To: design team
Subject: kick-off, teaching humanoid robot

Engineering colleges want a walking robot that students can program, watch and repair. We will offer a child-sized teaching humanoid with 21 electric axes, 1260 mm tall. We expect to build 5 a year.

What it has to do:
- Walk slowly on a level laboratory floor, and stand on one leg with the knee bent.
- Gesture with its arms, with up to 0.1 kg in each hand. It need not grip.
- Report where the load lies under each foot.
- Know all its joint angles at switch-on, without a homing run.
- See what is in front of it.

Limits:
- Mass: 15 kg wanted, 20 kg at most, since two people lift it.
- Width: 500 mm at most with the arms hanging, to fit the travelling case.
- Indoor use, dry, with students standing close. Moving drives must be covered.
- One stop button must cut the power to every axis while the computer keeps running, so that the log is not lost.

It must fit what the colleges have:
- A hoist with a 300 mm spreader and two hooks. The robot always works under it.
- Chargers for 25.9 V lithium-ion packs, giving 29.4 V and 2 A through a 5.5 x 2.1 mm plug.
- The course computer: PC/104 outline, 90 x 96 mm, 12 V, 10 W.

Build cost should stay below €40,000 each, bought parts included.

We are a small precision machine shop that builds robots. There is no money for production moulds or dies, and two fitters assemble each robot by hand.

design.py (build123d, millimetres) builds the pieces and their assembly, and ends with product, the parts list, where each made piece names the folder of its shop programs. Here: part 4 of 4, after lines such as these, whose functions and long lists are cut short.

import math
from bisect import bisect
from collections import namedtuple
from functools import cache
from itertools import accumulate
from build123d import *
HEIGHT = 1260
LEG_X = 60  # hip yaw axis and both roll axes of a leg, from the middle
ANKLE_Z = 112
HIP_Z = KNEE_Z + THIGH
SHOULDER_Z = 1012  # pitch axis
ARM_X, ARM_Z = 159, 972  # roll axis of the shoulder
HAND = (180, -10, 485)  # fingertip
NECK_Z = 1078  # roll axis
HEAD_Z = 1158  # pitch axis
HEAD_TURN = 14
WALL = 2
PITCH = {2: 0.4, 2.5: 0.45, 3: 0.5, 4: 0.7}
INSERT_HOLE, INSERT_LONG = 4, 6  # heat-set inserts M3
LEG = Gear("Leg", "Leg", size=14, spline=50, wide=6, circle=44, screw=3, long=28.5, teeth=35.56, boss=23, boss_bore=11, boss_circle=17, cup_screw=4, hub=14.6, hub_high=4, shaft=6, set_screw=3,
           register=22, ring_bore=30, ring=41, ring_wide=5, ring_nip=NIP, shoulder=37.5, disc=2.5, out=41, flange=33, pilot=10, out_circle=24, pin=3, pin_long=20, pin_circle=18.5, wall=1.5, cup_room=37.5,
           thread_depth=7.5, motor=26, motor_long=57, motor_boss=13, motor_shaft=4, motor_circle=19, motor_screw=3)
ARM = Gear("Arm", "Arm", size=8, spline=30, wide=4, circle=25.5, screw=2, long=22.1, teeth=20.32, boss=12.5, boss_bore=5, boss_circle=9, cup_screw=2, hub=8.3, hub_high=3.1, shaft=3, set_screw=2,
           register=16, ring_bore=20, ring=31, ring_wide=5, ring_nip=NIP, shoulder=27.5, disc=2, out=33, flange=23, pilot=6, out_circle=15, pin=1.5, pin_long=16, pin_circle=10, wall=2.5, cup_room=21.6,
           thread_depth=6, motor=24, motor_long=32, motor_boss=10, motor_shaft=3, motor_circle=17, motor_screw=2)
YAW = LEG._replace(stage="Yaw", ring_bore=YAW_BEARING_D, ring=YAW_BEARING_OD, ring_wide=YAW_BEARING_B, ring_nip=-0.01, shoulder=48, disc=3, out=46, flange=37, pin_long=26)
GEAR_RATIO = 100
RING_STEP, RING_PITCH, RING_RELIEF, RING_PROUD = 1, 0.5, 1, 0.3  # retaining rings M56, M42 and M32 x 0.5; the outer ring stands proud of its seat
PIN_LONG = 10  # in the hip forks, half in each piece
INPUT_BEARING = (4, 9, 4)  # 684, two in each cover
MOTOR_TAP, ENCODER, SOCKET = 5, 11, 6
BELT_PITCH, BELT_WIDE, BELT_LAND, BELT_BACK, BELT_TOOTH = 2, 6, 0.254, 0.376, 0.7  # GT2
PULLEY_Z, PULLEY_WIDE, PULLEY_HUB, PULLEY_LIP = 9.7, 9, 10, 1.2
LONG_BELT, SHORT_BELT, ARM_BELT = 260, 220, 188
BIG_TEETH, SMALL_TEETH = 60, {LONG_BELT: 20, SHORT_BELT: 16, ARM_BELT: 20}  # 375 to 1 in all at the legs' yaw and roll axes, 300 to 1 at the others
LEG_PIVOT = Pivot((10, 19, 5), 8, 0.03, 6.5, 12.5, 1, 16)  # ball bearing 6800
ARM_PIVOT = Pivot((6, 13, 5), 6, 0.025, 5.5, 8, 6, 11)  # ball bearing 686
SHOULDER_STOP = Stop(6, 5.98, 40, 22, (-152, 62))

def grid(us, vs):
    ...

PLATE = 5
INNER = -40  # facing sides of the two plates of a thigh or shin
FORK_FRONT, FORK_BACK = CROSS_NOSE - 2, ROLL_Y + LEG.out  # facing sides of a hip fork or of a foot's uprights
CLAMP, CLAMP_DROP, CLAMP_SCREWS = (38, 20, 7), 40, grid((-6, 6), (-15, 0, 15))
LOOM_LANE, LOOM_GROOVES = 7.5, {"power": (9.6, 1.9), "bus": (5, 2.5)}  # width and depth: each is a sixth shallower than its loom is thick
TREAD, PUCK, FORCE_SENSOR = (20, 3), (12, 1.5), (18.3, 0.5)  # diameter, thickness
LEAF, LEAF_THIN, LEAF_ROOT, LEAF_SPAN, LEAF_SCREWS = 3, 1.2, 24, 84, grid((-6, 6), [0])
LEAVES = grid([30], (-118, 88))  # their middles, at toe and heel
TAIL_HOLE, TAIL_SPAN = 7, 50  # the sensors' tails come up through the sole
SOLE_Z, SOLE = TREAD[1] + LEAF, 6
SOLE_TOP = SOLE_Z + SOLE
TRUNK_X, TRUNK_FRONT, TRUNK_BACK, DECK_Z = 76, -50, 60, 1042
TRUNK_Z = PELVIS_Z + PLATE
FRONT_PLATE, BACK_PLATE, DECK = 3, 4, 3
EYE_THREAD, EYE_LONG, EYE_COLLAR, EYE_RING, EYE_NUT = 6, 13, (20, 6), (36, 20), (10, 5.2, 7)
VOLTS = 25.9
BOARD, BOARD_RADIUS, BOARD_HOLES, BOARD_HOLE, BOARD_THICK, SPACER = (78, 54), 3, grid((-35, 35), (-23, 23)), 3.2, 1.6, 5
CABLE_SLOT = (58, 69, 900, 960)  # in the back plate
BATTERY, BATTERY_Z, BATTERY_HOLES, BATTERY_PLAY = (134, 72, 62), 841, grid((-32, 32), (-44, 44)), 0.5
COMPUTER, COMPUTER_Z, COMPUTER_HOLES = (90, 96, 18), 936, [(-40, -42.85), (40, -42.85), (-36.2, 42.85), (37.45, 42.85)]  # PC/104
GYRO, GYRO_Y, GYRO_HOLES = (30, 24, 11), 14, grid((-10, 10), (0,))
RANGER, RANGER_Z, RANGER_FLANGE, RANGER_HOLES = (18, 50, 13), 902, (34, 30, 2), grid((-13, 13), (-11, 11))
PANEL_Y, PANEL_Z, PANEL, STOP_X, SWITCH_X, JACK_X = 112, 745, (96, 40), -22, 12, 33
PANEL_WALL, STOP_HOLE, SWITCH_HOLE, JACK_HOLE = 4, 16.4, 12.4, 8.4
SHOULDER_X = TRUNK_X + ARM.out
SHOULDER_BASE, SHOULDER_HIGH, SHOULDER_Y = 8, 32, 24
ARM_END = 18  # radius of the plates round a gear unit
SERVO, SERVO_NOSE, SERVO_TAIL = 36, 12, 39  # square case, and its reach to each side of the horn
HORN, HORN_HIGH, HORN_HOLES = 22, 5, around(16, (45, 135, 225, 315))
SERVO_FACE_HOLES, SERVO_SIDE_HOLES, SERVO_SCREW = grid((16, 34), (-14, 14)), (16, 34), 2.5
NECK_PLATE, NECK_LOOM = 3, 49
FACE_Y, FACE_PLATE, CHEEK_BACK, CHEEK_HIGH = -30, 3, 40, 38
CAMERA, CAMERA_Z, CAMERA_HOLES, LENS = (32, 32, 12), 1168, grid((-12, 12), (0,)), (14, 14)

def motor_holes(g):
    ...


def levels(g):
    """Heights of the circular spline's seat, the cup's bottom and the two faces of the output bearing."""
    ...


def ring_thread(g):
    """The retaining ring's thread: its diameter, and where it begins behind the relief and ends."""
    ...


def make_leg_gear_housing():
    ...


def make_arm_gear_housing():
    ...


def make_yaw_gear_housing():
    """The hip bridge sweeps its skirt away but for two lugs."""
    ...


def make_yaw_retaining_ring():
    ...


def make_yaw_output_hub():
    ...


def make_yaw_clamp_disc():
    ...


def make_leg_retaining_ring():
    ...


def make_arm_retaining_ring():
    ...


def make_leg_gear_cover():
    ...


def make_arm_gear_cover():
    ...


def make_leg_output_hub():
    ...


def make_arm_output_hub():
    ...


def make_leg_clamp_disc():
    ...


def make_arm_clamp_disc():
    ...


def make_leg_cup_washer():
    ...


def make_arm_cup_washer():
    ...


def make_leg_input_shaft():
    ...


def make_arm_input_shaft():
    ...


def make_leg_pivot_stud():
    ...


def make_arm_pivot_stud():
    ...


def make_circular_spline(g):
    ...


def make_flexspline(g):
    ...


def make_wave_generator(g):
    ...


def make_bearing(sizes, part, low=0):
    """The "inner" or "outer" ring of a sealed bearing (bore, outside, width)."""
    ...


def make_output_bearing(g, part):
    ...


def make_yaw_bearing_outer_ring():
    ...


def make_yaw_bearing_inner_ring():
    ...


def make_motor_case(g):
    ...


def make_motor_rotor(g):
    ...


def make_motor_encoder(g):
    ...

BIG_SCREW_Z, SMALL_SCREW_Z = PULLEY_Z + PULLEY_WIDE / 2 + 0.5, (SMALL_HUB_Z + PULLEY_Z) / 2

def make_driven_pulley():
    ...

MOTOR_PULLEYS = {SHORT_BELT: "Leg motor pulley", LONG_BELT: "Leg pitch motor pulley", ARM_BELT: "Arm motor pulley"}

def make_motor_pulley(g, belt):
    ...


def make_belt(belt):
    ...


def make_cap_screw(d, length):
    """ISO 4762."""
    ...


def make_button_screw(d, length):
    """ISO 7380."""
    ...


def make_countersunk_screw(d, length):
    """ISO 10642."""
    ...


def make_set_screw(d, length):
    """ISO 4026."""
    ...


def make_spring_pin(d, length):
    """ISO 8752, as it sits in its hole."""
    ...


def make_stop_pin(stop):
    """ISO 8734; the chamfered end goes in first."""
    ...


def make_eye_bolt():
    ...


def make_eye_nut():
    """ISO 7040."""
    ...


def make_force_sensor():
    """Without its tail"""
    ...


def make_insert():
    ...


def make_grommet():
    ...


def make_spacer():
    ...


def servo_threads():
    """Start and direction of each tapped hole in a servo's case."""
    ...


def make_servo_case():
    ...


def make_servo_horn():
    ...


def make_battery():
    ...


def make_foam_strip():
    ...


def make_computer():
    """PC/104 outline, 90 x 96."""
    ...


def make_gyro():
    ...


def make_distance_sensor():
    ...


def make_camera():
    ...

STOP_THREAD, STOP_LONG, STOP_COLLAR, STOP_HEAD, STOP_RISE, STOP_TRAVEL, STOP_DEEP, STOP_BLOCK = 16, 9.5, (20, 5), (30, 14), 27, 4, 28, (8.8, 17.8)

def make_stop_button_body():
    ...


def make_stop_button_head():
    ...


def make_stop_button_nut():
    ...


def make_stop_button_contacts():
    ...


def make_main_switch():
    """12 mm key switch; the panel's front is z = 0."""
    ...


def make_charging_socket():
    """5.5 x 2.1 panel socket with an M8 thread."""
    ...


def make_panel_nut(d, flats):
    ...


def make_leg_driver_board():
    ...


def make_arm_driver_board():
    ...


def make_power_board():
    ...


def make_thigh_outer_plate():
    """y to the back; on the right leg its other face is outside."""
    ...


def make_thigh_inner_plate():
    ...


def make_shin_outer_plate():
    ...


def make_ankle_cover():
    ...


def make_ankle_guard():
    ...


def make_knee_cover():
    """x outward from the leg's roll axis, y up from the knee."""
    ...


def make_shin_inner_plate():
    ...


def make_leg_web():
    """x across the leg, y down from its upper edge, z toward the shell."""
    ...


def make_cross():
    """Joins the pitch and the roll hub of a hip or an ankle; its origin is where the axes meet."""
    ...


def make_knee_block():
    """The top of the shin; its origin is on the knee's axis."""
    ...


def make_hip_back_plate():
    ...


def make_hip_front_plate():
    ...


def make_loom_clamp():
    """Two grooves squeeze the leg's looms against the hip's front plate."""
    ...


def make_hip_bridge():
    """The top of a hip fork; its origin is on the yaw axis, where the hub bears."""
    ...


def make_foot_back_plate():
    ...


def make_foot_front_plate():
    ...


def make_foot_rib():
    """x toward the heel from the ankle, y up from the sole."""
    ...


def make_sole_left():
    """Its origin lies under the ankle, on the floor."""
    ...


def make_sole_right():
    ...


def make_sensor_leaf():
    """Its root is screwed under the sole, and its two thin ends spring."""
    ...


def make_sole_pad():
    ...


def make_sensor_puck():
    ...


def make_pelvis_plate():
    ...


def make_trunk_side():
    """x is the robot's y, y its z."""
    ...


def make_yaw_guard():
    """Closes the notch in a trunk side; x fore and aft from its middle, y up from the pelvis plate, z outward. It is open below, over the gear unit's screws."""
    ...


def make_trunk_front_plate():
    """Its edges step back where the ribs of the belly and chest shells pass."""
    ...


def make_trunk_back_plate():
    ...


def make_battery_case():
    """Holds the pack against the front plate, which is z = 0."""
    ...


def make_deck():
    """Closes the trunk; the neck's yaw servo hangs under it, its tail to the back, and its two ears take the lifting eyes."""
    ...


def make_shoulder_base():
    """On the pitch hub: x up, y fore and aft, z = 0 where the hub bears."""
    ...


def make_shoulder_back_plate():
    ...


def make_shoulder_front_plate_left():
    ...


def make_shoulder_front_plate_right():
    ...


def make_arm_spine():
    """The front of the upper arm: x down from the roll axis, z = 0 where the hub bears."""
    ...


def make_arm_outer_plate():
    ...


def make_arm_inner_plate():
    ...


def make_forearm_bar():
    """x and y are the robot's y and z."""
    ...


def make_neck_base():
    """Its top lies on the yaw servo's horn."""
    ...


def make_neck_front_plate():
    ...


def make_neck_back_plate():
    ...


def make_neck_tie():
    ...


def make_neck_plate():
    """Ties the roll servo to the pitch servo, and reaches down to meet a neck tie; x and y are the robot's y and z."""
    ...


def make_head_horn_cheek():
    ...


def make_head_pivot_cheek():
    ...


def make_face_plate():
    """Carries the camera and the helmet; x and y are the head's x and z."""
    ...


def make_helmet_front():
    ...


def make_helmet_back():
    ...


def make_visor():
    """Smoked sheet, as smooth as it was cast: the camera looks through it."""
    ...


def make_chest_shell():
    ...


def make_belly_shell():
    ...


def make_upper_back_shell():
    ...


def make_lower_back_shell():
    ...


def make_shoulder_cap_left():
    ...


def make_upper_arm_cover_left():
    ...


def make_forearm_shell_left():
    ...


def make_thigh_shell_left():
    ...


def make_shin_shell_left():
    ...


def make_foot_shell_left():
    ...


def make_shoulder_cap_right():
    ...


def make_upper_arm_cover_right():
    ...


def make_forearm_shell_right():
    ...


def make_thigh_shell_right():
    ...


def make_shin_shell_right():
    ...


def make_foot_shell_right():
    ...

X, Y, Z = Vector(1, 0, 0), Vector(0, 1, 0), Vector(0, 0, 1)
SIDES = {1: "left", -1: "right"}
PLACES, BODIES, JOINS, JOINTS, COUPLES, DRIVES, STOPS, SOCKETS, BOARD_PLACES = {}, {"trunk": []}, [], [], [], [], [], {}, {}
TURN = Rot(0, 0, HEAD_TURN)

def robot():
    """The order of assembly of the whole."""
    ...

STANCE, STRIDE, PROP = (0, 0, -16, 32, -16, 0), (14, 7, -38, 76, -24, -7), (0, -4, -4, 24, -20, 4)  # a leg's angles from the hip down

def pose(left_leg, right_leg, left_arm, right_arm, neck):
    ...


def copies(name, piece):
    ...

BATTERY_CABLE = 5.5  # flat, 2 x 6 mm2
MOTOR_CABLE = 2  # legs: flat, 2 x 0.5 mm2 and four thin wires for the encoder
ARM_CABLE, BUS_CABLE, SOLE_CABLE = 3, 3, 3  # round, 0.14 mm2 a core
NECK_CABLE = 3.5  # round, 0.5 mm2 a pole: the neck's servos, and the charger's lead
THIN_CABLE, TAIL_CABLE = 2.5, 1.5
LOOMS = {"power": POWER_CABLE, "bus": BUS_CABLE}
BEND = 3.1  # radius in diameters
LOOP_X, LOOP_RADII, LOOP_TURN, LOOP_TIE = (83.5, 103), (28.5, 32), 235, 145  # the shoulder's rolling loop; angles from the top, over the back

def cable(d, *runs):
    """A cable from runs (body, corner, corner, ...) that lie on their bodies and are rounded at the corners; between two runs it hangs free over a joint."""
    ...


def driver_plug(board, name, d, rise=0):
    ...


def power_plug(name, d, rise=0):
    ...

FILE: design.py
def leg_cables(s):
    side = SIDES[s]
    fork, cross, thigh, shin, foot = [f"{side} {link}" for link in ("hip fork", "hip cross", "thigh", "shin", "foot")]
    p = lambda x, y, z: Vector(s * x, y, z)

    def motor(name, body, number):
        socket, end = SOCKETS[f"{side} {name}"], driver_plug(body, f"motor {number}", MOTOR_CABLE)
        return cable(MOTOR_CABLE, (body, socket, socket - Y * 13, p(LEG_X - 6, end[1].Y, socket.Z), *end[::-1]))

    cables = [motor("hip pitch", thigh, 1), motor("knee", thigh, 2), motor("ankle pitch", shin, 1)]
    # Both leads of the foot pass the ankle's cross on its pitch axis, with a bow for the roll.
    socket, end = SOCKETS[f"{side} ankle roll"], driver_plug(shin, "motor 2", MOTOR_CABLE)
    cables.append(cable(MOTOR_CABLE, (foot, socket, socket + Z * 4, socket + p(4, 3, 7)), (shin, p(51, 0, ANKLE_Z), p(48, 4, 171), p(60, end[1].Y, 173), *end[::-1])))
    splice, low, end = p(48, -14, 30), SOLE_TOP + BEND * TAIL_CABLE, driver_plug(shin, "sole", SOLE_CABLE)
    for ((u, v), way), ways in zip(grid(LEAVES, (-1, 1)), ([(29, -52), (29, -30)], [(96, -30)], [(94, 86), (94, 50)], [(100, 50)])):
        rim, hole, gap = LEG_X + u + way * (LEAF_SPAN - FORCE_SENSOR[0]) / 2, LEG_X + u + way * (TAIL_SPAN / 2 - 1), SOLE_Z - (LEAF - LEAF_THIN) / 2
        cables.append(cable(TAIL_CABLE, (foot, p(rim, v, gap), p(hole, v, gap), p(hole, v, low), *[p(x, y, low) for x, y in ways], splice + Z * (low - splice.Z), splice)))
    lane = LEG_X + (abs(end[1].X) - LEG_X) * 0.55
    cables.append(cable(SOLE_CABLE, (foot, splice, splice + Z * 10, splice + p(6, -8, 17)),
                        (shin, p(47, 0, ANKLE_Z), p(38, 12, 164), p(lane, end[1].Y, 166), p(lane, end[1].Y, end[1].Z - 12), *end[::-1])))
    for kind, d in LOOMS.items():
        k = s * (1 if kind == "bus" else -1)  # 1: the outer lane
        lane, front, bow = LEG_X + k * LOOM_LANE, FORK_FRONT - PLATE - d / 2, BEND * d
        under = HIP_Z - CLAMP_DROP - CLAMP[1] / 2 - bow
        start, end = power_plug(f"{side} {kind}", d, 9 if kind == "power" else 21), driver_plug(thigh, f"{kind} in", d)
        gap, inside, back = 42.5 + 5.5 * k, LEG_X + INNER + 3.5 + k, 10 + 4 * k
        to_plug = [p(35.5, -35, 536), p(74, -33, 538), p(77, end[1].Y, 541)] if k > 0 else [p(31, -29, 538), p(39, -41, 539), p(47, end[1].Y, 532)]
        # From the clamp a loom turns up behind the fork's front plate, hangs as a free loop in the cross's window, and goes down along the thigh's inner plate,
        # clear of the fork's sweep. The loop is 140 mm long from the turn to the tie on the thigh, and no pose puts these more than 100 mm apart.
        cables.append(cable(
            d, ("trunk", *start, p(42 + 3 * k, start[1].Y, 790), p(40 + 3 * k, 66, 752), p(24 + 2.5 * k, 36, 752), p(24 + 2.5 * k, -18, 752), p(36 + 2 * k, -34 + 2 * k, 752)),
            (fork, p(lane, front - 16, 676), p(lane, front, 660), p(lane, front, under), p(lane, front + 2 * bow, under), p(lane, front + 2 * bow, under + bow + 3)),
            (cross, p(gap, -12, HIP_Z - 6), p(gap, -10, HIP_Z + 9), p(gap, 10, HIP_Z + 9), p(gap - 3, 11, HIP_Z - 10)),
            (thigh, p(inside, back, HIP_Z - 48), p(inside, back, HIP_Z - 72), p(33 + 2.3 * k, back, 538), *to_plug, *end[::-1])))
        start, end = driver_plug(thigh, f"{kind} out", d), driver_plug(shin, f"{kind} in", d)
        lane = abs(start[1].X) - 3 * k
        cables.append(cable(d, (thigh, *start, p(lane - 6 * (k < 0), start[1].Y, 436), p(43 + 4 * k, -15, 414), p(43 + 4 * k, 0, 396)),
                            (shin, p(43 + 4 * k, 0, 353), p(43 + 4 * k, -15, 335), p(lane, end[1].Y, 316), *end[::-1])))
    inner, outer = [driver_plug(f"{side} hip", f"motor {n}", MOTOR_CABLE, 5) for n in ((2, 1) if s > 0 else (1, 2))]
    socket = SOCKETS[f"{side} hip yaw"]
    cables.append(cable(MOTOR_CABLE, ("trunk", socket, socket + Y * 12, p(6, -6, 758), p(6, 66, 758), p(3, inner[1].Y, 780), *inner[::-1])))
    socket = SOCKETS[f"{side} hip roll"]
    cables.append(cable(MOTOR_CABLE, (fork, socket, socket - X * s * 3), ("trunk", p(32, 50, 744), p(54, 68, 746), p(55, outer[1].Y, 790), *outer[::-1])))
    return cables


def arm_cables(s):
    side, d = SIDES[s], ARM_CABLE
    shoulder, upper = f"{side} shoulder", f"{side} upper arm"
    p = lambda x, y, z: Vector(s * x, y, z)
    about = lambda x, r, angle: p(x, r * math.sin(math.radians(angle)), SHOULDER_Z + r * math.cos(math.radians(angle)))
    inner, outer = [driver_plug(f"{side} shoulder", f"motor {n}", d, rise) for n, rise in zip((2, 1) if s > 0 else (1, 2), (5, 0))]
    end = driver_plug("elbows", "motor 1" if s > 0 else "motor 2", d, 14)
    pitch, roll, elbow = [SOCKETS[f"{side} {name}"] for name in ("shoulder pitch", "shoulder roll", "elbow")]

    def loop(r):
        """It is tied only to the shoulder's base and, under the gear housing, to the trunk's side, over 100 mm apart along it.
        Its U rolls round the housing at half the arm's rate, and has 15 mm to spare with the arm raised to the stop."""
        near, far = LOOP_X
        turn, wide = LOOP_TURN + math.degrees(math.atan(BEND * d / r)), math.hypot(r, BEND * d)
        tie = about(far, r, LOOP_TIE)
        way = (about(far, r, LOOP_TIE + 1) - tie).normalized()
        return ((about(SHOULDER_X + SHOULDER_BASE + 2, r + 2, LOOP_TIE - 14), tie - way * (BEND * d + 1), tie),
                (about(far, r, LOOP_TURN), about(far, wide, turn), about(near, wide, turn), about(near, r / math.cos(math.radians((LOOP_TURN - 180) / 2)), (LOOP_TURN + 180) / 2)))

    (roll_tie, roll_loop), (elbow_tie, elbow_loop) = map(loop, LOOP_RADII)
    roll_z, elbow_z = [SHOULDER_Z - r for r in LOOP_RADII]
    over = ARM_END + 5  # the elbow's cable lies round the outside of the roll gear, and slackens as the arm is raised
    return [cable(d, ("trunk", pitch, pitch + Y * 14, p(83, 46, 960), p(83, 78, 960), p(66, outer[1].Y, 970), *outer[::-1])),
            cable(d, (shoulder, roll, roll - Z * 11, *roll_tie), ("trunk", *roll_loop, p(LOOP_X[0], 76, roll_z), p(62, inner[1].Y, 996), *inner[::-1])),
            cable(d, (upper, elbow, elbow + Y * 10, p(150, 24, 816), p(166, -2, 846), p(166, -2, 930), p(ARM_X + over, 4, 956), p(ARM_X + over, 6, 964)),
                  (shoulder, p(ARM_X - 2, 12, ARM_Z + over), p(146, 14, ARM_Z + over), p(132, 18, 986), *elbow_tie),
                  ("trunk", *elbow_loop, p(LOOP_X[0], 36, elbow_z), p(44, 36, elbow_z), p(36, end[1].Y, 964), *end[::-1]))]


def trunk_cables():
    cables, slot, face = [], sum(CABLE_SLOT[:2]) / 2, TRUNK_BACK - SPACER - 16
    for n, (kind, d) in enumerate(LOOMS.items()):
        link = lambda start, end: cable(d, ("trunk", *start, *end[::-1]))
        cables += [link(power_plug(f"hip {kind}", d, 4 * (1 - n)), driver_plug("left hip", f"{kind} in", d, 4 * (1 - n))),
                   *[link(driver_plug(f"left {joint}", f"{kind} out", d), driver_plug(f"right {joint}", f"{kind} in", d)) for joint in ("hip", "shoulder")]]
        start, end, z = power_plug(f"arm {kind}", d, 3 + 17 * n), driver_plug("elbows", f"{kind} in", d, 5), 906 + 9 * n
        cables.append(cable(d, ("trunk", *start, (-slot, start[1].Y, z), (-slot, 20, z), (-50, end[1].Y + 14, z + 24), *end[::-1])))
        start, end, z = driver_plug("elbows", f"{kind} out", d, 5), driver_plug("left shoulder", f"{kind} in", d, 4 + 17 * n), 946 + 8 * n
        cables.append(cable(d, ("trunk", *start, (44, start[1].Y + 20, z - 20), (slot, 38, z), (slot, end[1].Y, z), *end[::-1])))
    sockets = lambda x, way: [(x, face, COMPUTER_Z + 40 * way), (x, face - 14, COMPUTER_Z + 40 * way)]
    pack, end = Vector(0, TRUNK_FRONT + BATTERY[2] + 8, BATTERY_Z), power_plug("battery", BATTERY_CABLE)
    cables.append(cable(BATTERY_CABLE, ("trunk", pack, pack + Y * 20, (slot, 40, 850), (slot, 20, end[1].Z), (slot, end[1].Y, end[1].Z), *end[::-1])))
    end = power_plug("computer", BUS_CABLE, 3)
    cables.append(cable(BUS_CABLE, ("trunk", *sockets(22, -1), (44, face - 14, 900), (slot, face + 6, 906), (slot, end[1].Y, 906), *end[::-1])))
    for name, d, x, y, z in (("stop", BUS_CABLE, STOP_X + STOP_BLOCK[0] / 2, PANEL_Y - STOP_DEEP - 3, 6.7), ("key", THIN_CABLE, SWITCH_X - 3, PANEL_Y - 25, 1.4)):
        start = power_plug(name, d, 18)
        cables.append(cable(d, ("trunk", *start, (x, start[1].Y, 800), (x, y, 774), (x, y, PANEL_Z + z))))
    jack, start = Vector(JACK_X, PANEL_Y - 13, PANEL_Z), power_plug("charge", NECK_CABLE, 4)
    cables.append(cable(NECK_CABLE, ("trunk", *start, (26, start[1].Y, 800), (26, jack.Y - 16, 772), jack - Y * 16, jack)))
    gyro, ranger = Vector(0, GYRO_Y + GYRO[1] / 2, TRUNK_Z + 6), Vector(0, TRUNK_FRONT - FRONT_PLATE - 6, RANGER_Z + RANGER[1] / 2)
    cables.append(cable(THIN_CABLE, ("trunk", gyro, gyro + Y * 12, (-16, face - 14, 860), *sockets(-16, -1)[::-1])))
    cables.append(cable(THIN_CABLE, ("trunk", ranger, ranger + Z * 12, (20, ranger.Y, 976), sockets(20, 1)[0])))
    turned_by = lambda *points: [(TURN * Pos(point)).position for point in points]
    under, rear, start = DECK_Z - SERVO, SERVO / 2, power_plug("neck", NECK_CABLE, 9)
    cables.append(cable(THIN_CABLE, ("trunk", *sockets(-8, 1), (-8, face - 14, under))))
    cables.append(cable(NECK_CABLE, ("trunk", *start, (-slot, start[1].Y, 930), (-slot, face - 8, 930), (-42, face - 14, under + 12), (-SERVO / 2, face - 14, under + 12))))
    # The leads of the neck and of the camera slide in the grommet, and have 15 mm in hand under the deck.
    cables.append(cable(NECK_CABLE, ("trunk", (SERVO / 2, face - 14, under + 12), (36, face - 14, under + 12), (32, NECK_LOOM + 1, under + 4), (1, NECK_LOOM + 1, under + 4), (1, NECK_LOOM + 1, DECK_Z + 6)),
                        ("neck", *turned_by((0, rear + 5, NECK_Z + 31), (0, rear, NECK_Z + 31)))))
    cables.append(cable(NECK_CABLE, ("neck", *turned_by((8, rear, NECK_Z + 33), (8, rear + 11, NECK_Z + 33), (8, rear + 11, HEAD_Z - 22), (8, rear, HEAD_Z - 22)))))
    cables.append(cable(THIN_CABLE, ("head", *turned_by((0, FACE_Y - FACE_PLATE - 6, CAMERA_Z + CAMERA[1] / 2), (0, FACE_Y - FACE_PLATE - 6, 1200), (0, 16, 1200), (0, 22, 1184), (0, 30, 1182))),
                        ("neck", *turned_by((-6, 30, HEAD_Z - 14), (-6, 21, HEAD_Z - 20), (-6, 21, NECK_Z + 36), (-6, 33, NECK_Z + 39))),
                        ("trunk", (-3.5, NECK_LOOM - 1, DECK_Z + 10), (-3.5, NECK_LOOM - 1, under + 4), (-22, face - 17, under - 12), (-22, face - 17, COMPUTER_Z + 40), sockets(-22, 1)[0])))
    return cables


# ---------------------------------------------------------------- what each piece is
def made(names, material, finish, **more):
    return {name: {"folder": name.lower().replace(" ", "_"), "material": material, "finish": finish, **more} for name in names}


def bought(what, material, finish, grams, threads=None, **more):
    return {"bought": what, "material": material, "finish": finish, "grams": grams, **({"threads": threads} if threads else {}), **more}


def thread(d, point, way, depth, pitch=None, male=False):
    return {"male": male, "d": d, "pitch": pitch or PITCH[d], "from": list(Vector(point)), "to": list(Vector(point) + Vector(way) * depth)}


def base_threads(points, depth=6):
    return [thread(3, point, Z, depth) for point in points]


def ring_threads(g, male):
    major, start, end = ring_thread(g)
    return [thread(major, (0, 0, end), Z, (levels(g)[3] if male else start) - end, RING_PITCH, male)]


def spring_pin(d, length):
    return {f"Spring pin {d}x{length}": bought(f"slotted spring pin ISO 8752 {d} x {length}, heavy duty", "spring steel", "blackened steel", round(0.0036 * length * d**2, 2), flexible=True)}


def output_parts(g, kind, grams):
    """The pins and the bearing of an output stage; grams: the inner and the outer ring."""
    roller = f"crossed roller bearing {g.ring_bore} x {g.ring} x {g.ring_wide}, {kind}"
    return spring_pin(g.pin, g.pin_long) | {f"{g.stage} output bearing {part} ring": bought(roller, "bearing steel", "ground steel", mass) for part, mass in zip(("inner", "outer"), grams)}


def drive_parts(g, torque, grams, motor):
    """The bought parts of one size of drive; grams: splines and generator, bearing rings, motor with rotor and encoder."""
    reducer = f"strain wave reducer, cup component set {g.size} with pin holes, {GEAR_RATIO} to 1, {torque}"
    set_hole = [thread(g.set_screw, way * g.shaft / 2 + Z * (g.wide + g.hub_high / 2), way, (g.hub - g.shaft) / 2) for way in (X, -Y)]
    face_holes = [thread(g.motor_screw, point, -Z, MOTOR_TAP) for point in motor_holes(g)]
    return {**output_parts(g, "sealed", grams[3:5]),
            f"{g.name} circular spline": bought(reducer, "cast iron", "grey steel", grams[0]),
            f"{g.name} flexspline": bought(reducer, "alloy steel", "bright steel", grams[1]),
            f"{g.name} wave generator": bought(reducer, "bearing steel", "bright steel", grams[2], set_hole),
            f"{g.name} motor": bought(motor, "steel and magnets", "blackened steel", grams[5], face_holes),
            f"{g.name} motor rotor": bought(motor, "copper and steel", "steel", grams[6]),
            f"{g.name} encoder": bought(motor, "pa6", "black plastic", grams[7])}


def standard_parts():
    norms = {"Cap": "ISO4762", "Button": "ISO7380", "Countersunk": "ISO10642", "Set": "ISO4026"}
    finish = lambda name: "zinc steel" if name.startswith("Cap") else "stainless steel"  # cap screws are class 12.9; every screw in metal is set with medium thread lock
    parts = {name: {"bought": f"{norms[name.split()[0]]} {name.split()[-1]}", "finish": finish(name)} for name in PLACES if " screw " in name}
    for name, number in (("Input bearing", 684), ("Leg pivot bearing", 6800), ("Arm pivot bearing", 686)):
        parts |= {f"{name} {part} ring": {"bought": f"BEARING {number}"} for part in ("inner", "outer")}
    for belt in (LONG_BELT, SHORT_BELT, ARM_BELT):
        parts[f"Belt {belt} mm"] = bought(f"timing belt round-tooth 2 mm, 6 wide, endless, {belt} long, {belt // BELT_PITCH} teeth", "rubber", "black rubber", round(belt / 130, 1))
    d, long = SHOULDER_STOP.pin, SHOULDER_STOP.long
    parts[f"Stop pin {d}x{long}"] = bought(f"hardened dowel pin {d} m6 x {long}, steel, ISO 8734", "hardened steel, 60 HRC", "ground steel", round(0.00617 * long * d**2, 2))
    return parts | spring_pin(LEG.pin, PIN_LONG) | {"Eye nut": {"bought": f"ISO7040 M{EYE_THREAD}"}, "Insert": {"bought": f"INSERT M3x{INSERT_LONG}"}, "Spacer": bought("aluminium round spacer M3 x 5, plain, outside 6", "aluminium", "aluminium", 0.3)}


ANODISED = "#17171a anodised aluminium"
SERVO_NAME = "bus servo actuator, DC motor with 193 to 1 spur gears and position sensor, 12 V, 2.5 N m stall"
STOP_NAME = "emergency stop button 16 mm, 30 mm head, twist release, 2 NC"
JACK_NAME = "charger socket for a 5.5 x 2.1 plug, 30 V 3 A, with nut"
SWITCH_NAME = "key switch 12 mm, 30 V 4 A"
ENCODER_NAME = "with absolute multi-turn encoder (SSI, 3.3 V, counts without power)"
UNITS = {
    **drive_parts(LEG, "high-torque series, 14 N m mean, 36 N m peak", (45, 18, 27, 9, 12, 132, 38, 14),
                  f"coreless DC motor 26 mm, 24 V 50 W, 8500 rpm, 57 mN m at 2.2 A rated, 104 mN m at 4 A, ball bearings for 65 N, {ENCODER_NAME}"),
    **drive_parts(ARM, "2.4 N m", (13, 4, 9, 6, 9, 56, 15, 12), f"coreless DC motor 24 mm, 24 V 11 W, 7500 rpm, 12 mN m rated, 27 mN m at 1.1 A, ball bearings, {ENCODER_NAME}"),
    **output_parts(YAW, "sealed on both sides, split outer ring, 8.36 kN", (49.3, 70.7)),
    "Driven pulley": bought("timing pulley GT2, 60 teeth, 6 mm belt, bore 4, hubless", "aluminium 6061", ANODISED, 16, [thread(3, (INPUT_BEARING[0] / 2, 0, BIG_SCREW_Z), X, 4)]),
    **{MOTOR_PULLEYS[belt]: bought(f"timing pulley GT2, {SMALL_TEETH[belt]} teeth, 6 mm belt, bore {g.motor_shaft}, one flange", "aluminium 6061", "aluminium", grams,
                                   [thread(3, (g.motor_shaft / 2, 0, SMALL_SCREW_Z), X, (PULLEY_HUB - g.motor_shaft) / 2)])
       for g, belt, grams in ((LEG, SHORT_BELT, 2.2), (LEG, LONG_BELT, 3), (ARM, ARM_BELT, 3.2))},
    "Eye bolt": bought("eye bolt M6, 75 kg, steel C15E, zinc-plated", "forged steel C15E", "black zinc steel", 45, [thread(EYE_THREAD, (0, 0, 0), -Z, EYE_LONG, 1, True)]),
    "Force sensor": bought("force-sensing resistor 18 mm, self-adhesive, to 200 N", "PET", "black plastic", 0.3),
    "Servo case": bought(SERVO_NAME, "pa6", "black plastic", 66, [thread(SERVO_SCREW, point, way, 6) for point, way in servo_threads()]),
    "Servo horn": bought(SERVO_NAME, "aluminium", "aluminium", 6, [thread(2, (*point, HORN_HIGH), -Z, HORN_HIGH - 0.3) for point in HORN_HOLES]),
    "Battery": bought("lithium-ion battery pack 25.9 V 5.2 Ah, high-rate cells, 40 A, 60 A for 10 s, with protection circuit and thermistor", "abs", "black plastic", 900),
    "Foam strip": bought("self-adhesive foam tape, 9 wide, 3 thick", "foam", "black foam", 0.3),
    "Computer": bought("single-board computer PC/104, 12 V 10 W, with CAN, RS-485, USB and wireless LAN", "FR4", "black plastic", 150, base_threads(COMPUTER_HOLES, 7)),
    "Grommet": bought("push-in grommet with a retaining bead, bore 10, for a 14 mm hole in 3 mm plate", "rubber", "black rubber", 1),
    "Gyro": bought("inertial sensor, three gyros and three accelerometers, 5 V", "aluminium", "aluminium", 16, base_threads(GYRO_HOLES)),
    "Distance sensor": bought("infrared distance sensor 0.2 to 1.5 m, 5 V", "abs", "black plastic", 9),
    "Camera": bought("USB camera module, 5 V", "abs", "black plastic", 22, base_threads(CAMERA_HOLES)),
    "Stop button": bought(STOP_NAME, "pa6", "black plastic", 5, [thread(16, (0, 0, -0.5), -Z, 9, 1, True)]),
    "Stop button head": bought(STOP_NAME, "pa6", "red plastic", 6),
    "Stop button nut": bought(STOP_NAME, "pa6", "grey plastic", 1.5, [thread(16, (0, 0, -WALL), -Z, 3.9, 1)]),
    "Stop button contacts": bought(STOP_NAME, "pa6", "grey plastic", 5),
    "Main switch": bought(SWITCH_NAME, "zinc", "chrome", 14, [thread(12, (0, 0, -0.5), -Z, 9, 1, True)]),
    "Charging socket": bought(JACK_NAME, "brass", "nickel", 3, [thread(8, (0, 0, 0), -Z, 8, 1, True)]),
    "Charging socket nut": bought(JACK_NAME, "brass", "nickel", 1, [thread(8, (0, 0, -PANEL_WALL), -Z, 3, 1)]),
    "Main switch nut": bought(SWITCH_NAME, "brass", "nickel", 2, [thread(12, (0, 0, -PANEL_WALL), -Z, 3, 1)])}
SHELLS = ["Helmet front", "Helmet back", "Chest shell", "Belly shell", "Upper back shell", "Lower back shell", "Shoulder cap left", "Shoulder cap right",
    "Upper arm cover left", "Upper arm cover right", "Forearm shell left", "Forearm shell right", "Thigh shell left", "Thigh shell right", "Shin shell left",
    "Shin shell right", "Foot shell left", "Foot shell right"]
ALUMINIUM = ["Thigh outer plate", "Thigh inner plate", "Shin outer plate", "Shin inner plate", "Ankle cover", "Ankle guard", "Leg web", "Cross", "Knee block", "Hip back plate", "Hip front plate",
    "Hip bridge", "Loom clamp", "Foot back plate", "Foot front plate", "Foot rib", "Sole left", "Sole right", "Sensor leaf", "Pelvis plate", "Trunk side", "Trunk front plate",
    "Trunk back plate", "Deck", "Shoulder base", "Shoulder back plate", "Shoulder front plate left", "Shoulder front plate right", "Arm spine", "Arm outer plate",
    "Arm inner plate", "Forearm bar", "Neck base", "Neck front plate", "Neck back plate", "Neck tie", "Neck plate", "Head horn cheek", "Head pivot cheek", "Face plate",
    "Leg gear housing", "Leg gear cover", "Leg output hub", "Leg retaining ring", "Arm gear housing", "Arm gear cover", "Arm output hub", "Arm retaining ring", "Yaw output hub"]
STAINLESS = ["Leg clamp disc", "Leg cup washer", "Leg input shaft", "Leg pivot stud", "Arm clamp disc", "Arm cup washer", "Arm input shaft", "Arm pivot stud", "Yaw clamp disc"]
THREADED = {name: piece for g in (LEG, YAW, ARM) for part, male in (("gear housing", False), ("retaining ring", True))
            for name, piece in made([f"{g.stage} {part}"], "aluminium 6061-T6", ANODISED, threads=ring_threads(g, male)).items()}

if __name__ == "__main__":
    order = robot()
    assembly = Compound(children=[
        *copies("Helmet front", make_helmet_front()),  # Helmet front
        *copies("Helmet back", make_helmet_back()),  # Helmet back
        *copies("Chest shell", make_chest_shell()),  # Chest shell
        *copies("Belly shell", make_belly_shell()),  # Belly shell
        *copies("Upper back shell", make_upper_back_shell()),  # Upper back shell
        *copies("Lower back shell", make_lower_back_shell()),  # Lower back shell
        *copies("Shoulder cap left", make_shoulder_cap_left()),  # Shoulder cap left
        *copies("Shoulder cap right", make_shoulder_cap_right()),  # Shoulder cap right
        *copies("Upper arm cover left", make_upper_arm_cover_left()),  # Upper arm cover left
        *copies("Upper arm cover right", make_upper_arm_cover_right()),  # Upper arm cover right
        *copies("Forearm shell left", make_forearm_shell_left()),  # Forearm shell left
        *copies("Forearm shell right", make_forearm_shell_right()),  # Forearm shell right
        *copies("Thigh shell left", make_thigh_shell_left()),  # Thigh shell left
        *copies("Thigh shell right", make_thigh_shell_right()),  # Thigh shell right
        *copies("Shin shell left", make_shin_shell_left()),  # Shin shell left
        *copies("Shin shell right", make_shin_shell_right()),  # Shin shell right
        *copies("Foot shell left", make_foot_shell_left()),  # Foot shell left
        *copies("Foot shell right", make_foot_shell_right()),  # Foot shell right
        *copies("Visor", make_visor()),  # Visor
        *copies("Battery case", make_battery_case()),  # Battery case
        *copies("Thigh outer plate", make_thigh_outer_plate()),  # Thigh outer plate
        *copies("Thigh inner plate", make_thigh_inner_plate()),  # Thigh inner plate
        *copies("Shin outer plate", make_shin_outer_plate()),  # Shin outer plate
        *copies("Shin inner plate", make_shin_inner_plate()),  # Shin inner plate
        *copies("Ankle cover", make_ankle_cover()),  # Ankle cover
        *copies("Ankle guard", make_ankle_guard()),  # Ankle guard
        *copies("Knee cover", make_knee_cover()),  # Knee cover
        *copies("Yaw guard", make_yaw_guard()),  # Yaw guard
        *copies("Leg web", make_leg_web()),  # Leg web
        *copies("Cross", make_cross()),  # Cross
        *copies("Knee block", make_knee_block()),  # Knee block
        *copies("Hip back plate", make_hip_back_plate()),  # Hip back plate
        *copies("Hip front plate", make_hip_front_plate()),  # Hip front plate
        *copies("Hip bridge", make_hip_bridge()),  # Hip bridge
        *copies("Loom clamp", make_loom_clamp()),  # Loom clamp
        *copies("Foot back plate", make_foot_back_plate()),  # Foot back plate
        *copies("Foot front plate", make_foot_front_plate()),  # Foot front plate
        *copies("Foot rib", make_foot_rib()),  # Foot rib
        *copies("Sole left", make_sole_left()),  # Sole left
        *copies("Sole right", make_sole_right()),  # Sole right
        *copies("Sensor leaf", make_sensor_leaf()),  # Sensor leaf
        *copies("Pelvis plate", make_pelvis_plate()),  # Pelvis plate
        *copies("Trunk side", make_trunk_side()),  # Trunk side
        *copies("Trunk front plate", make_trunk_front_plate()),  # Trunk front plate
        *copies("Trunk back plate", make_trunk_back_plate()),  # Trunk back plate
        *copies("Deck", make_deck()),  # Deck
        *copies("Shoulder base", make_shoulder_base()),  # Shoulder base
        *copies("Shoulder back plate", make_shoulder_back_plate()),  # Shoulder back plate
        *copies("Shoulder front plate left", make_shoulder_front_plate_left()),  # Shoulder front plate left
        *copies("Shoulder front plate right", make_shoulder_front_plate_right()),  # Shoulder front plate right
        *copies("Arm spine", make_arm_spine()),  # Arm spine
        *copies("Arm outer plate", make_arm_outer_plate()),  # Arm outer plate
        *copies("Arm inner plate", make_arm_inner_plate()),  # Arm inner plate
        *copies("Forearm bar", make_forearm_bar()),  # Forearm bar
        *copies("Neck base", make_neck_base()),  # Neck base
        *copies("Neck front plate", make_neck_front_plate()),  # Neck front plate
        *copies("Neck back plate", make_neck_back_plate()),  # Neck back plate
        *copies("Neck tie", make_neck_tie()),  # Neck tie
        *copies("Neck plate", make_neck_plate()),  # Neck plate
        *copies("Head horn cheek", make_head_horn_cheek()),  # Head horn cheek
        *copies("Head pivot cheek", make_head_pivot_cheek()),  # Head pivot cheek
        *copies("Face plate", make_face_plate()),  # Face plate

        *copies("Leg gear housing", make_leg_gear_housing()),  # Leg gear housing
        *copies("Leg gear cover", make_leg_gear_cover()),  # Leg gear cover
        *copies("Leg output hub", make_leg_output_hub()),  # Leg output hub
        *copies("Leg clamp disc", make_leg_clamp_disc()),  # Leg clamp disc
        *copies("Yaw gear housing", make_yaw_gear_housing()),  # Yaw gear housing
        *copies("Yaw output hub", make_yaw_output_hub()),  # Yaw output hub
        *copies("Yaw clamp disc", make_yaw_clamp_disc()),  # Yaw clamp disc
        *copies("Yaw retaining ring", make_yaw_retaining_ring()),  # Yaw retaining ring
        *copies("Arm gear housing", make_arm_gear_housing()),  # Arm gear housing
        *copies("Arm gear cover", make_arm_gear_cover()),  # Arm gear cover
        *copies("Arm output hub", make_arm_output_hub()),  # Arm output hub
        *copies("Arm clamp disc", make_arm_clamp_disc()),  # Arm clamp disc
        *copies("Leg cup washer", make_leg_cup_washer()),  # Leg cup washer
        *copies("Leg input shaft", make_leg_input_shaft()),  # Leg input shaft
        *copies("Leg pivot stud", make_leg_pivot_stud()),  # Leg pivot stud
        *copies("Arm cup washer", make_arm_cup_washer()),  # Arm cup washer
        *copies("Arm input shaft", make_arm_input_shaft()),  # Arm input shaft
        *copies("Arm pivot stud", make_arm_pivot_stud()),  # Arm pivot stud
        *copies("Sole pad", make_sole_pad()),  # Sole pad
        *copies("Sensor puck", make_sensor_puck()),  # Sensor puck
        *copies("Leg driver board", make_leg_driver_board()),  # Leg driver board
        *copies("Arm driver board", make_arm_driver_board()),  # Arm driver board
        *copies("Power board", make_power_board()),  # Power board
        *copies("Leg circular spline", make_circular_spline(LEG)),  # Leg circular spline
        *copies("Leg flexspline", make_flexspline(LEG)),  # Leg flexspline
        *copies("Leg wave generator", make_wave_generator(LEG)),  # Leg wave generator
        *copies("Leg retaining ring", make_leg_retaining_ring()),  # Leg retaining ring
        *copies("Leg motor", make_motor_case(LEG)),  # Leg motor
        *copies("Leg motor rotor", make_motor_rotor(LEG)),  # Leg motor rotor
        *copies("Leg encoder", make_motor_encoder(LEG)),  # Leg encoder
        *copies("Leg output bearing inner ring", make_output_bearing(LEG, "inner")),  # Leg output bearing inner ring
        *copies("Leg pivot bearing inner ring", make_bearing(LEG_PIVOT.bearing, "inner")),  # Leg pivot bearing inner ring
        *copies("Leg output bearing outer ring", make_output_bearing(LEG, "outer")),  # Leg output bearing outer ring
        *copies("Leg pivot bearing outer ring", make_bearing(LEG_PIVOT.bearing, "outer")),  # Leg pivot bearing outer ring
        *copies("Yaw output bearing inner ring", make_yaw_bearing_inner_ring()),  # Yaw output bearing inner ring
        *copies("Yaw output bearing outer ring", make_yaw_bearing_outer_ring()),  # Yaw output bearing outer ring
        *copies("Arm circular spline", make_circular_spline(ARM)),  # Arm circular spline
        *copies("Arm flexspline", make_flexspline(ARM)),  # Arm flexspline
        *copies("Arm wave generator", make_wave_generator(ARM)),  # Arm wave generator
        *copies("Arm retaining ring", make_arm_retaining_ring()),  # Arm retaining ring
        *copies("Arm motor", make_motor_case(ARM)),  # Arm motor
        *copies("Arm motor rotor", make_motor_rotor(ARM)),  # Arm motor rotor
        *copies("Arm encoder", make_motor_encoder(ARM)),  # Arm encoder
        *copies("Arm output bearing inner ring", make_output_bearing(ARM, "inner")),  # Arm output bearing inner ring
        *copies("Arm pivot bearing inner ring", make_bearing(ARM_PIVOT.bearing, "inner")),  # Arm pivot bearing inner ring
        *copies("Arm output bearing outer ring", make_output_bearing(ARM, "outer")),  # Arm output bearing outer ring
        *copies("Arm pivot bearing outer ring", make_bearing(ARM_PIVOT.bearing, "outer")),  # Arm pivot bearing outer ring
        *copies("Input bearing inner ring", make_bearing(INPUT_BEARING, "inner")),  # Input bearing inner ring
        *copies("Input bearing outer ring", make_bearing(INPUT_BEARING, "outer")),  # Input bearing outer ring
        *copies("Driven pulley", make_driven_pulley()),  # Driven pulley
        *copies("Foam strip", make_foam_strip()),  # Foam strip
        *copies("Servo case", make_servo_case()),  # Servo case
        *copies("Servo horn", make_servo_horn()),  # Servo horn
        *copies("Battery", make_battery()),  # Battery
        *copies("Computer", make_computer()),  # Computer
        *copies("Gyro", make_gyro()),  # Gyro
        *copies("Distance sensor", make_distance_sensor()),  # Distance sensor
        *copies("Camera", make_camera()),  # Camera
        *copies("Stop button head", make_stop_button_head()),  # Stop button head
        *copies("Stop button nut", make_stop_button_nut()),  # Stop button nut
        *copies("Stop button contacts", make_stop_button_contacts()),  # Stop button contacts
        *copies("Main switch", make_main_switch()),  # Main switch
        *copies("Charging socket", make_charging_socket()),  # Charging socket
        *copies("Insert", make_insert()),  # Insert
        *copies("Spacer", make_spacer()),  # Spacer
        *copies("Grommet", make_grommet()),  # Grommet
        *copies("Stop button", make_stop_button_body()),  # Stop button
        *copies("Main switch nut", make_panel_nut(12, 15)),  # Main switch nut
        *copies("Charging socket nut", make_panel_nut(8, 11)),  # Charging socket nut
        *copies("Belt 260 mm", make_belt(LONG_BELT)),  # Belt 260 mm
        *copies("Belt 220 mm", make_belt(SHORT_BELT)),  # Belt 220 mm
        *copies("Belt 188 mm", make_belt(ARM_BELT)),  # Belt 188 mm
        *copies("Leg motor pulley", make_motor_pulley(LEG, SHORT_BELT)),  # Leg motor pulley
        *copies("Leg pitch motor pulley", make_motor_pulley(LEG, LONG_BELT)),  # Leg pitch motor pulley
        *copies("Arm motor pulley", make_motor_pulley(ARM, ARM_BELT)),  # Arm motor pulley
        *copies("Force sensor", make_force_sensor()),  # Force sensor
        *copies("Eye bolt", make_eye_bolt()),  # Eye bolt
        *copies("Eye nut", make_eye_nut()),  # Eye nut
        *copies("Stop pin 6x40", make_stop_pin(SHOULDER_STOP)),  # Stop pin 6x40
        *copies("Spring pin 3x10", make_spring_pin(LEG.pin, PIN_LONG)),  # Spring pin 3x10
        *copies("Spring pin 3x20", make_spring_pin(LEG.pin, LEG.pin_long)),  # Spring pin 3x20
        *copies("Spring pin 3x26", make_spring_pin(YAW.pin, YAW.pin_long)),  # Spring pin 3x26
        *copies("Spring pin 1.5x16", make_spring_pin(ARM.pin, ARM.pin_long)),  # Spring pin 1.5x16
        *copies("Button screw M2.5x8", make_button_screw(2.5, 8)),  # Button screw M2.5x8
        *copies("Button screw M3x10", make_button_screw(3, 10)),  # Button screw M3x10
        *copies("Button screw M3x12", make_button_screw(3, 12)),  # Button screw M3x12
        *copies("Button screw M3x16", make_button_screw(3, 16)),  # Button screw M3x16
        *copies("Button screw M3x6", make_button_screw(3, 6)),  # Button screw M3x6
        *copies("Button screw M3x8", make_button_screw(3, 8)),  # Button screw M3x8
        *copies("Cap screw M2x10", make_cap_screw(2, 10)),  # Cap screw M2x10
        *copies("Cap screw M2x12", make_cap_screw(2, 12)),  # Cap screw M2x12
        *copies("Cap screw M2x16", make_cap_screw(2, 16)),  # Cap screw M2x16
        *copies("Cap screw M2x8", make_cap_screw(2, 8)),  # Cap screw M2x8
        *copies("Cap screw M3x8", make_cap_screw(3, 8)),  # Cap screw M3x8
        *copies("Cap screw M3x14", make_cap_screw(3, 14)),  # Cap screw M3x14
        *copies("Cap screw M3x16", make_cap_screw(3, 16)),  # Cap screw M3x16
        *copies("Cap screw M3x20", make_cap_screw(3, 20)),  # Cap screw M3x20
        *copies("Cap screw M4x6", make_cap_screw(4, 6)),  # Cap screw M4x6
        *copies("Cap screw M4x16", make_cap_screw(4, 16)),  # Cap screw M4x16
        *copies("Countersunk screw M3x12", make_countersunk_screw(3, 12)),  # Countersunk screw M3x12
        *copies("Countersunk screw M3x8", make_countersunk_screw(3, 8)),  # Countersunk screw M3x8
        *copies("Set screw M2x3", make_set_screw(2, 3)),  # Set screw M2x3
        *copies("Set screw M3x4", make_set_screw(3, 4)),  # Set screw M3x4
    ])

    product = {
        "name": "Teaching humanoid, 1260 mm, 21 axes",
        "yearly": 5,
        "pieces": {**made(SHELLS, "PA12", "#c27c6e paint", inside="black paint"), **made(["Battery case", "Knee cover", "Yaw guard"], "PA12", "black plastic"), **made(["Visor"], "acrylic", "#1c1e26 plastic"),
                   **made(ALUMINIUM, "aluminium 6061-T6", ANODISED), **THREADED, **made(STAINLESS, "stainless steel 303", "stainless steel"),
                   **made(["Sole pad", "Sensor puck"], "rubber", "black rubber"), **made(["Leg driver board", "Arm driver board", "Power board"], "FR4", "black"), **UNITS, **standard_parts()},
        "bodies": BODIES, "joins": JOINS, "couples": COUPLES, "drives": DRIVES, "stops": STOPS,
        # The ranges are those of each joint by itself, and the controller keeps the links apart. Under the belly shell it lets a hip bend forward by 50, by 35 when the leg is turned
        # in by 14, and by 22 when it is turned in by 30. With the hip bent forward by more than 5 it lets the leg roll out by 25, which keeps the thigh off the looms and their clamp.
        # A leg rolls out once its arm is raised, and it rolls or turns far in only if the other leg gives way
        "joints": JOINTS,
        # The cables are laid and plugged before the clamps and shells that cover them go on, and the absolute encoders are zeroed once, on the stops or in a jig
        "order": order,
        "tools": [{"on": f"Forearm shell {side}-1", "at": [s * HAND[0], *HAND[1:]], "payload_kg": 0.1} for s, side in SIDES.items()],
        "balances": True,
        # Battery 25.9 V, 40 A, 60 A for 10 s > power board. All drives at their limits take 58 A. Charging socket 29.4 V, 2 A > diode and fuse 3 A on the power board > battery.
        # Logic rail 25.9 V, fuse 2 A at the battery, key switch: with CAN in the bus looms to all nine drivers, which make 3.3 V for themselves, their encoders and the soles' sensors.
        # From it, converter 12 V, 2 A: with CAN to the computer alone. From the computer: 5 V and data to the gyro, the distance sensor and the camera, and RS-485 to the neck.
        # Two motor rails 25.9 V, each behind a 40 A relay and a transistor switch with soft start. The stop button opens the relays with one contact and the transistors with the other.
        # Left rail: left leg 16 A and hips 16 A, a fuse of 20 A each. Right rail: right leg 16 A, fuse 20 A; arms 6.6 A, fuse 10 A; converter 12 V, 5 A, fuse 4 A, for the three neck servos.
        # So the button cuts all 21 drives. The drivers see the rail fall and go to sleep: releasing the button starts nothing until the operator does.
        # A driver runs two motors, each limited to 4 A in the legs and 1.1 A in the arms, by one six-core lead to each motor with its encoder: hip yaw and roll, shoulder pitch
        # and roll, and the two elbows from the trunk; hip pitch and knee from the thigh; ankle pitch and roll, and the sole's four force sensors, from the shin.
        # It measures each motor's current and reports it with the bridge's faults; from that the controller reckons the winding's heat, and crouches before a motor is too hot.
        # There are no brakes and no fan: without power the robot sinks, so it works on a hoist with a 300 mm spreader that hooks into the two eyes.
        # Cable ties hold the cables to the frame at each side of a joint and beside each plug; ties and plugs are not drawn
        "cables": [*leg_cables(1), *leg_cables(-1), *arm_cables(1), *arm_cables(-1), *trunk_cables()],
        "show": [
            {"move": pose(STANCE, STANCE, (0, 12, -30), (0, 12, -30), (-HEAD_TURN, 0, 8)), "seconds": 0.7},
            {"move": pose(STRIDE, PROP, (25, 16, -25), (-40, 16, -65), (0, 0, 0)), "seconds": 0.9},
            {"move": pose(PROP, STRIDE, (-40, 16, -65), (25, 16, -25), (-2 * HEAD_TURN, 0, 0)), "seconds": 1.1},
            {"move": pose(STANCE, STANCE, (-130, 15, -45), (-35, 25, -85), (25, -5, -10)), "seconds": 1},
            {"move": pose(STANCE, STANCE, (-130, 60, -20), (-20, 45, -100), (5, 5, -10)), "seconds": 0.6},
            {"move": pose(STANCE, STANCE, (-130, 15, -45), (-35, 25, -85), (-45, 0, 10)), "seconds": 0.6},
            {"move": pose(*[(0,) * 6] * 2, *[(0,) * 3] * 3), "seconds": 1.3}],
        "spec": {"grams": 15000, "size": [None, None, HEIGHT], "volts": VOLTS},
    }
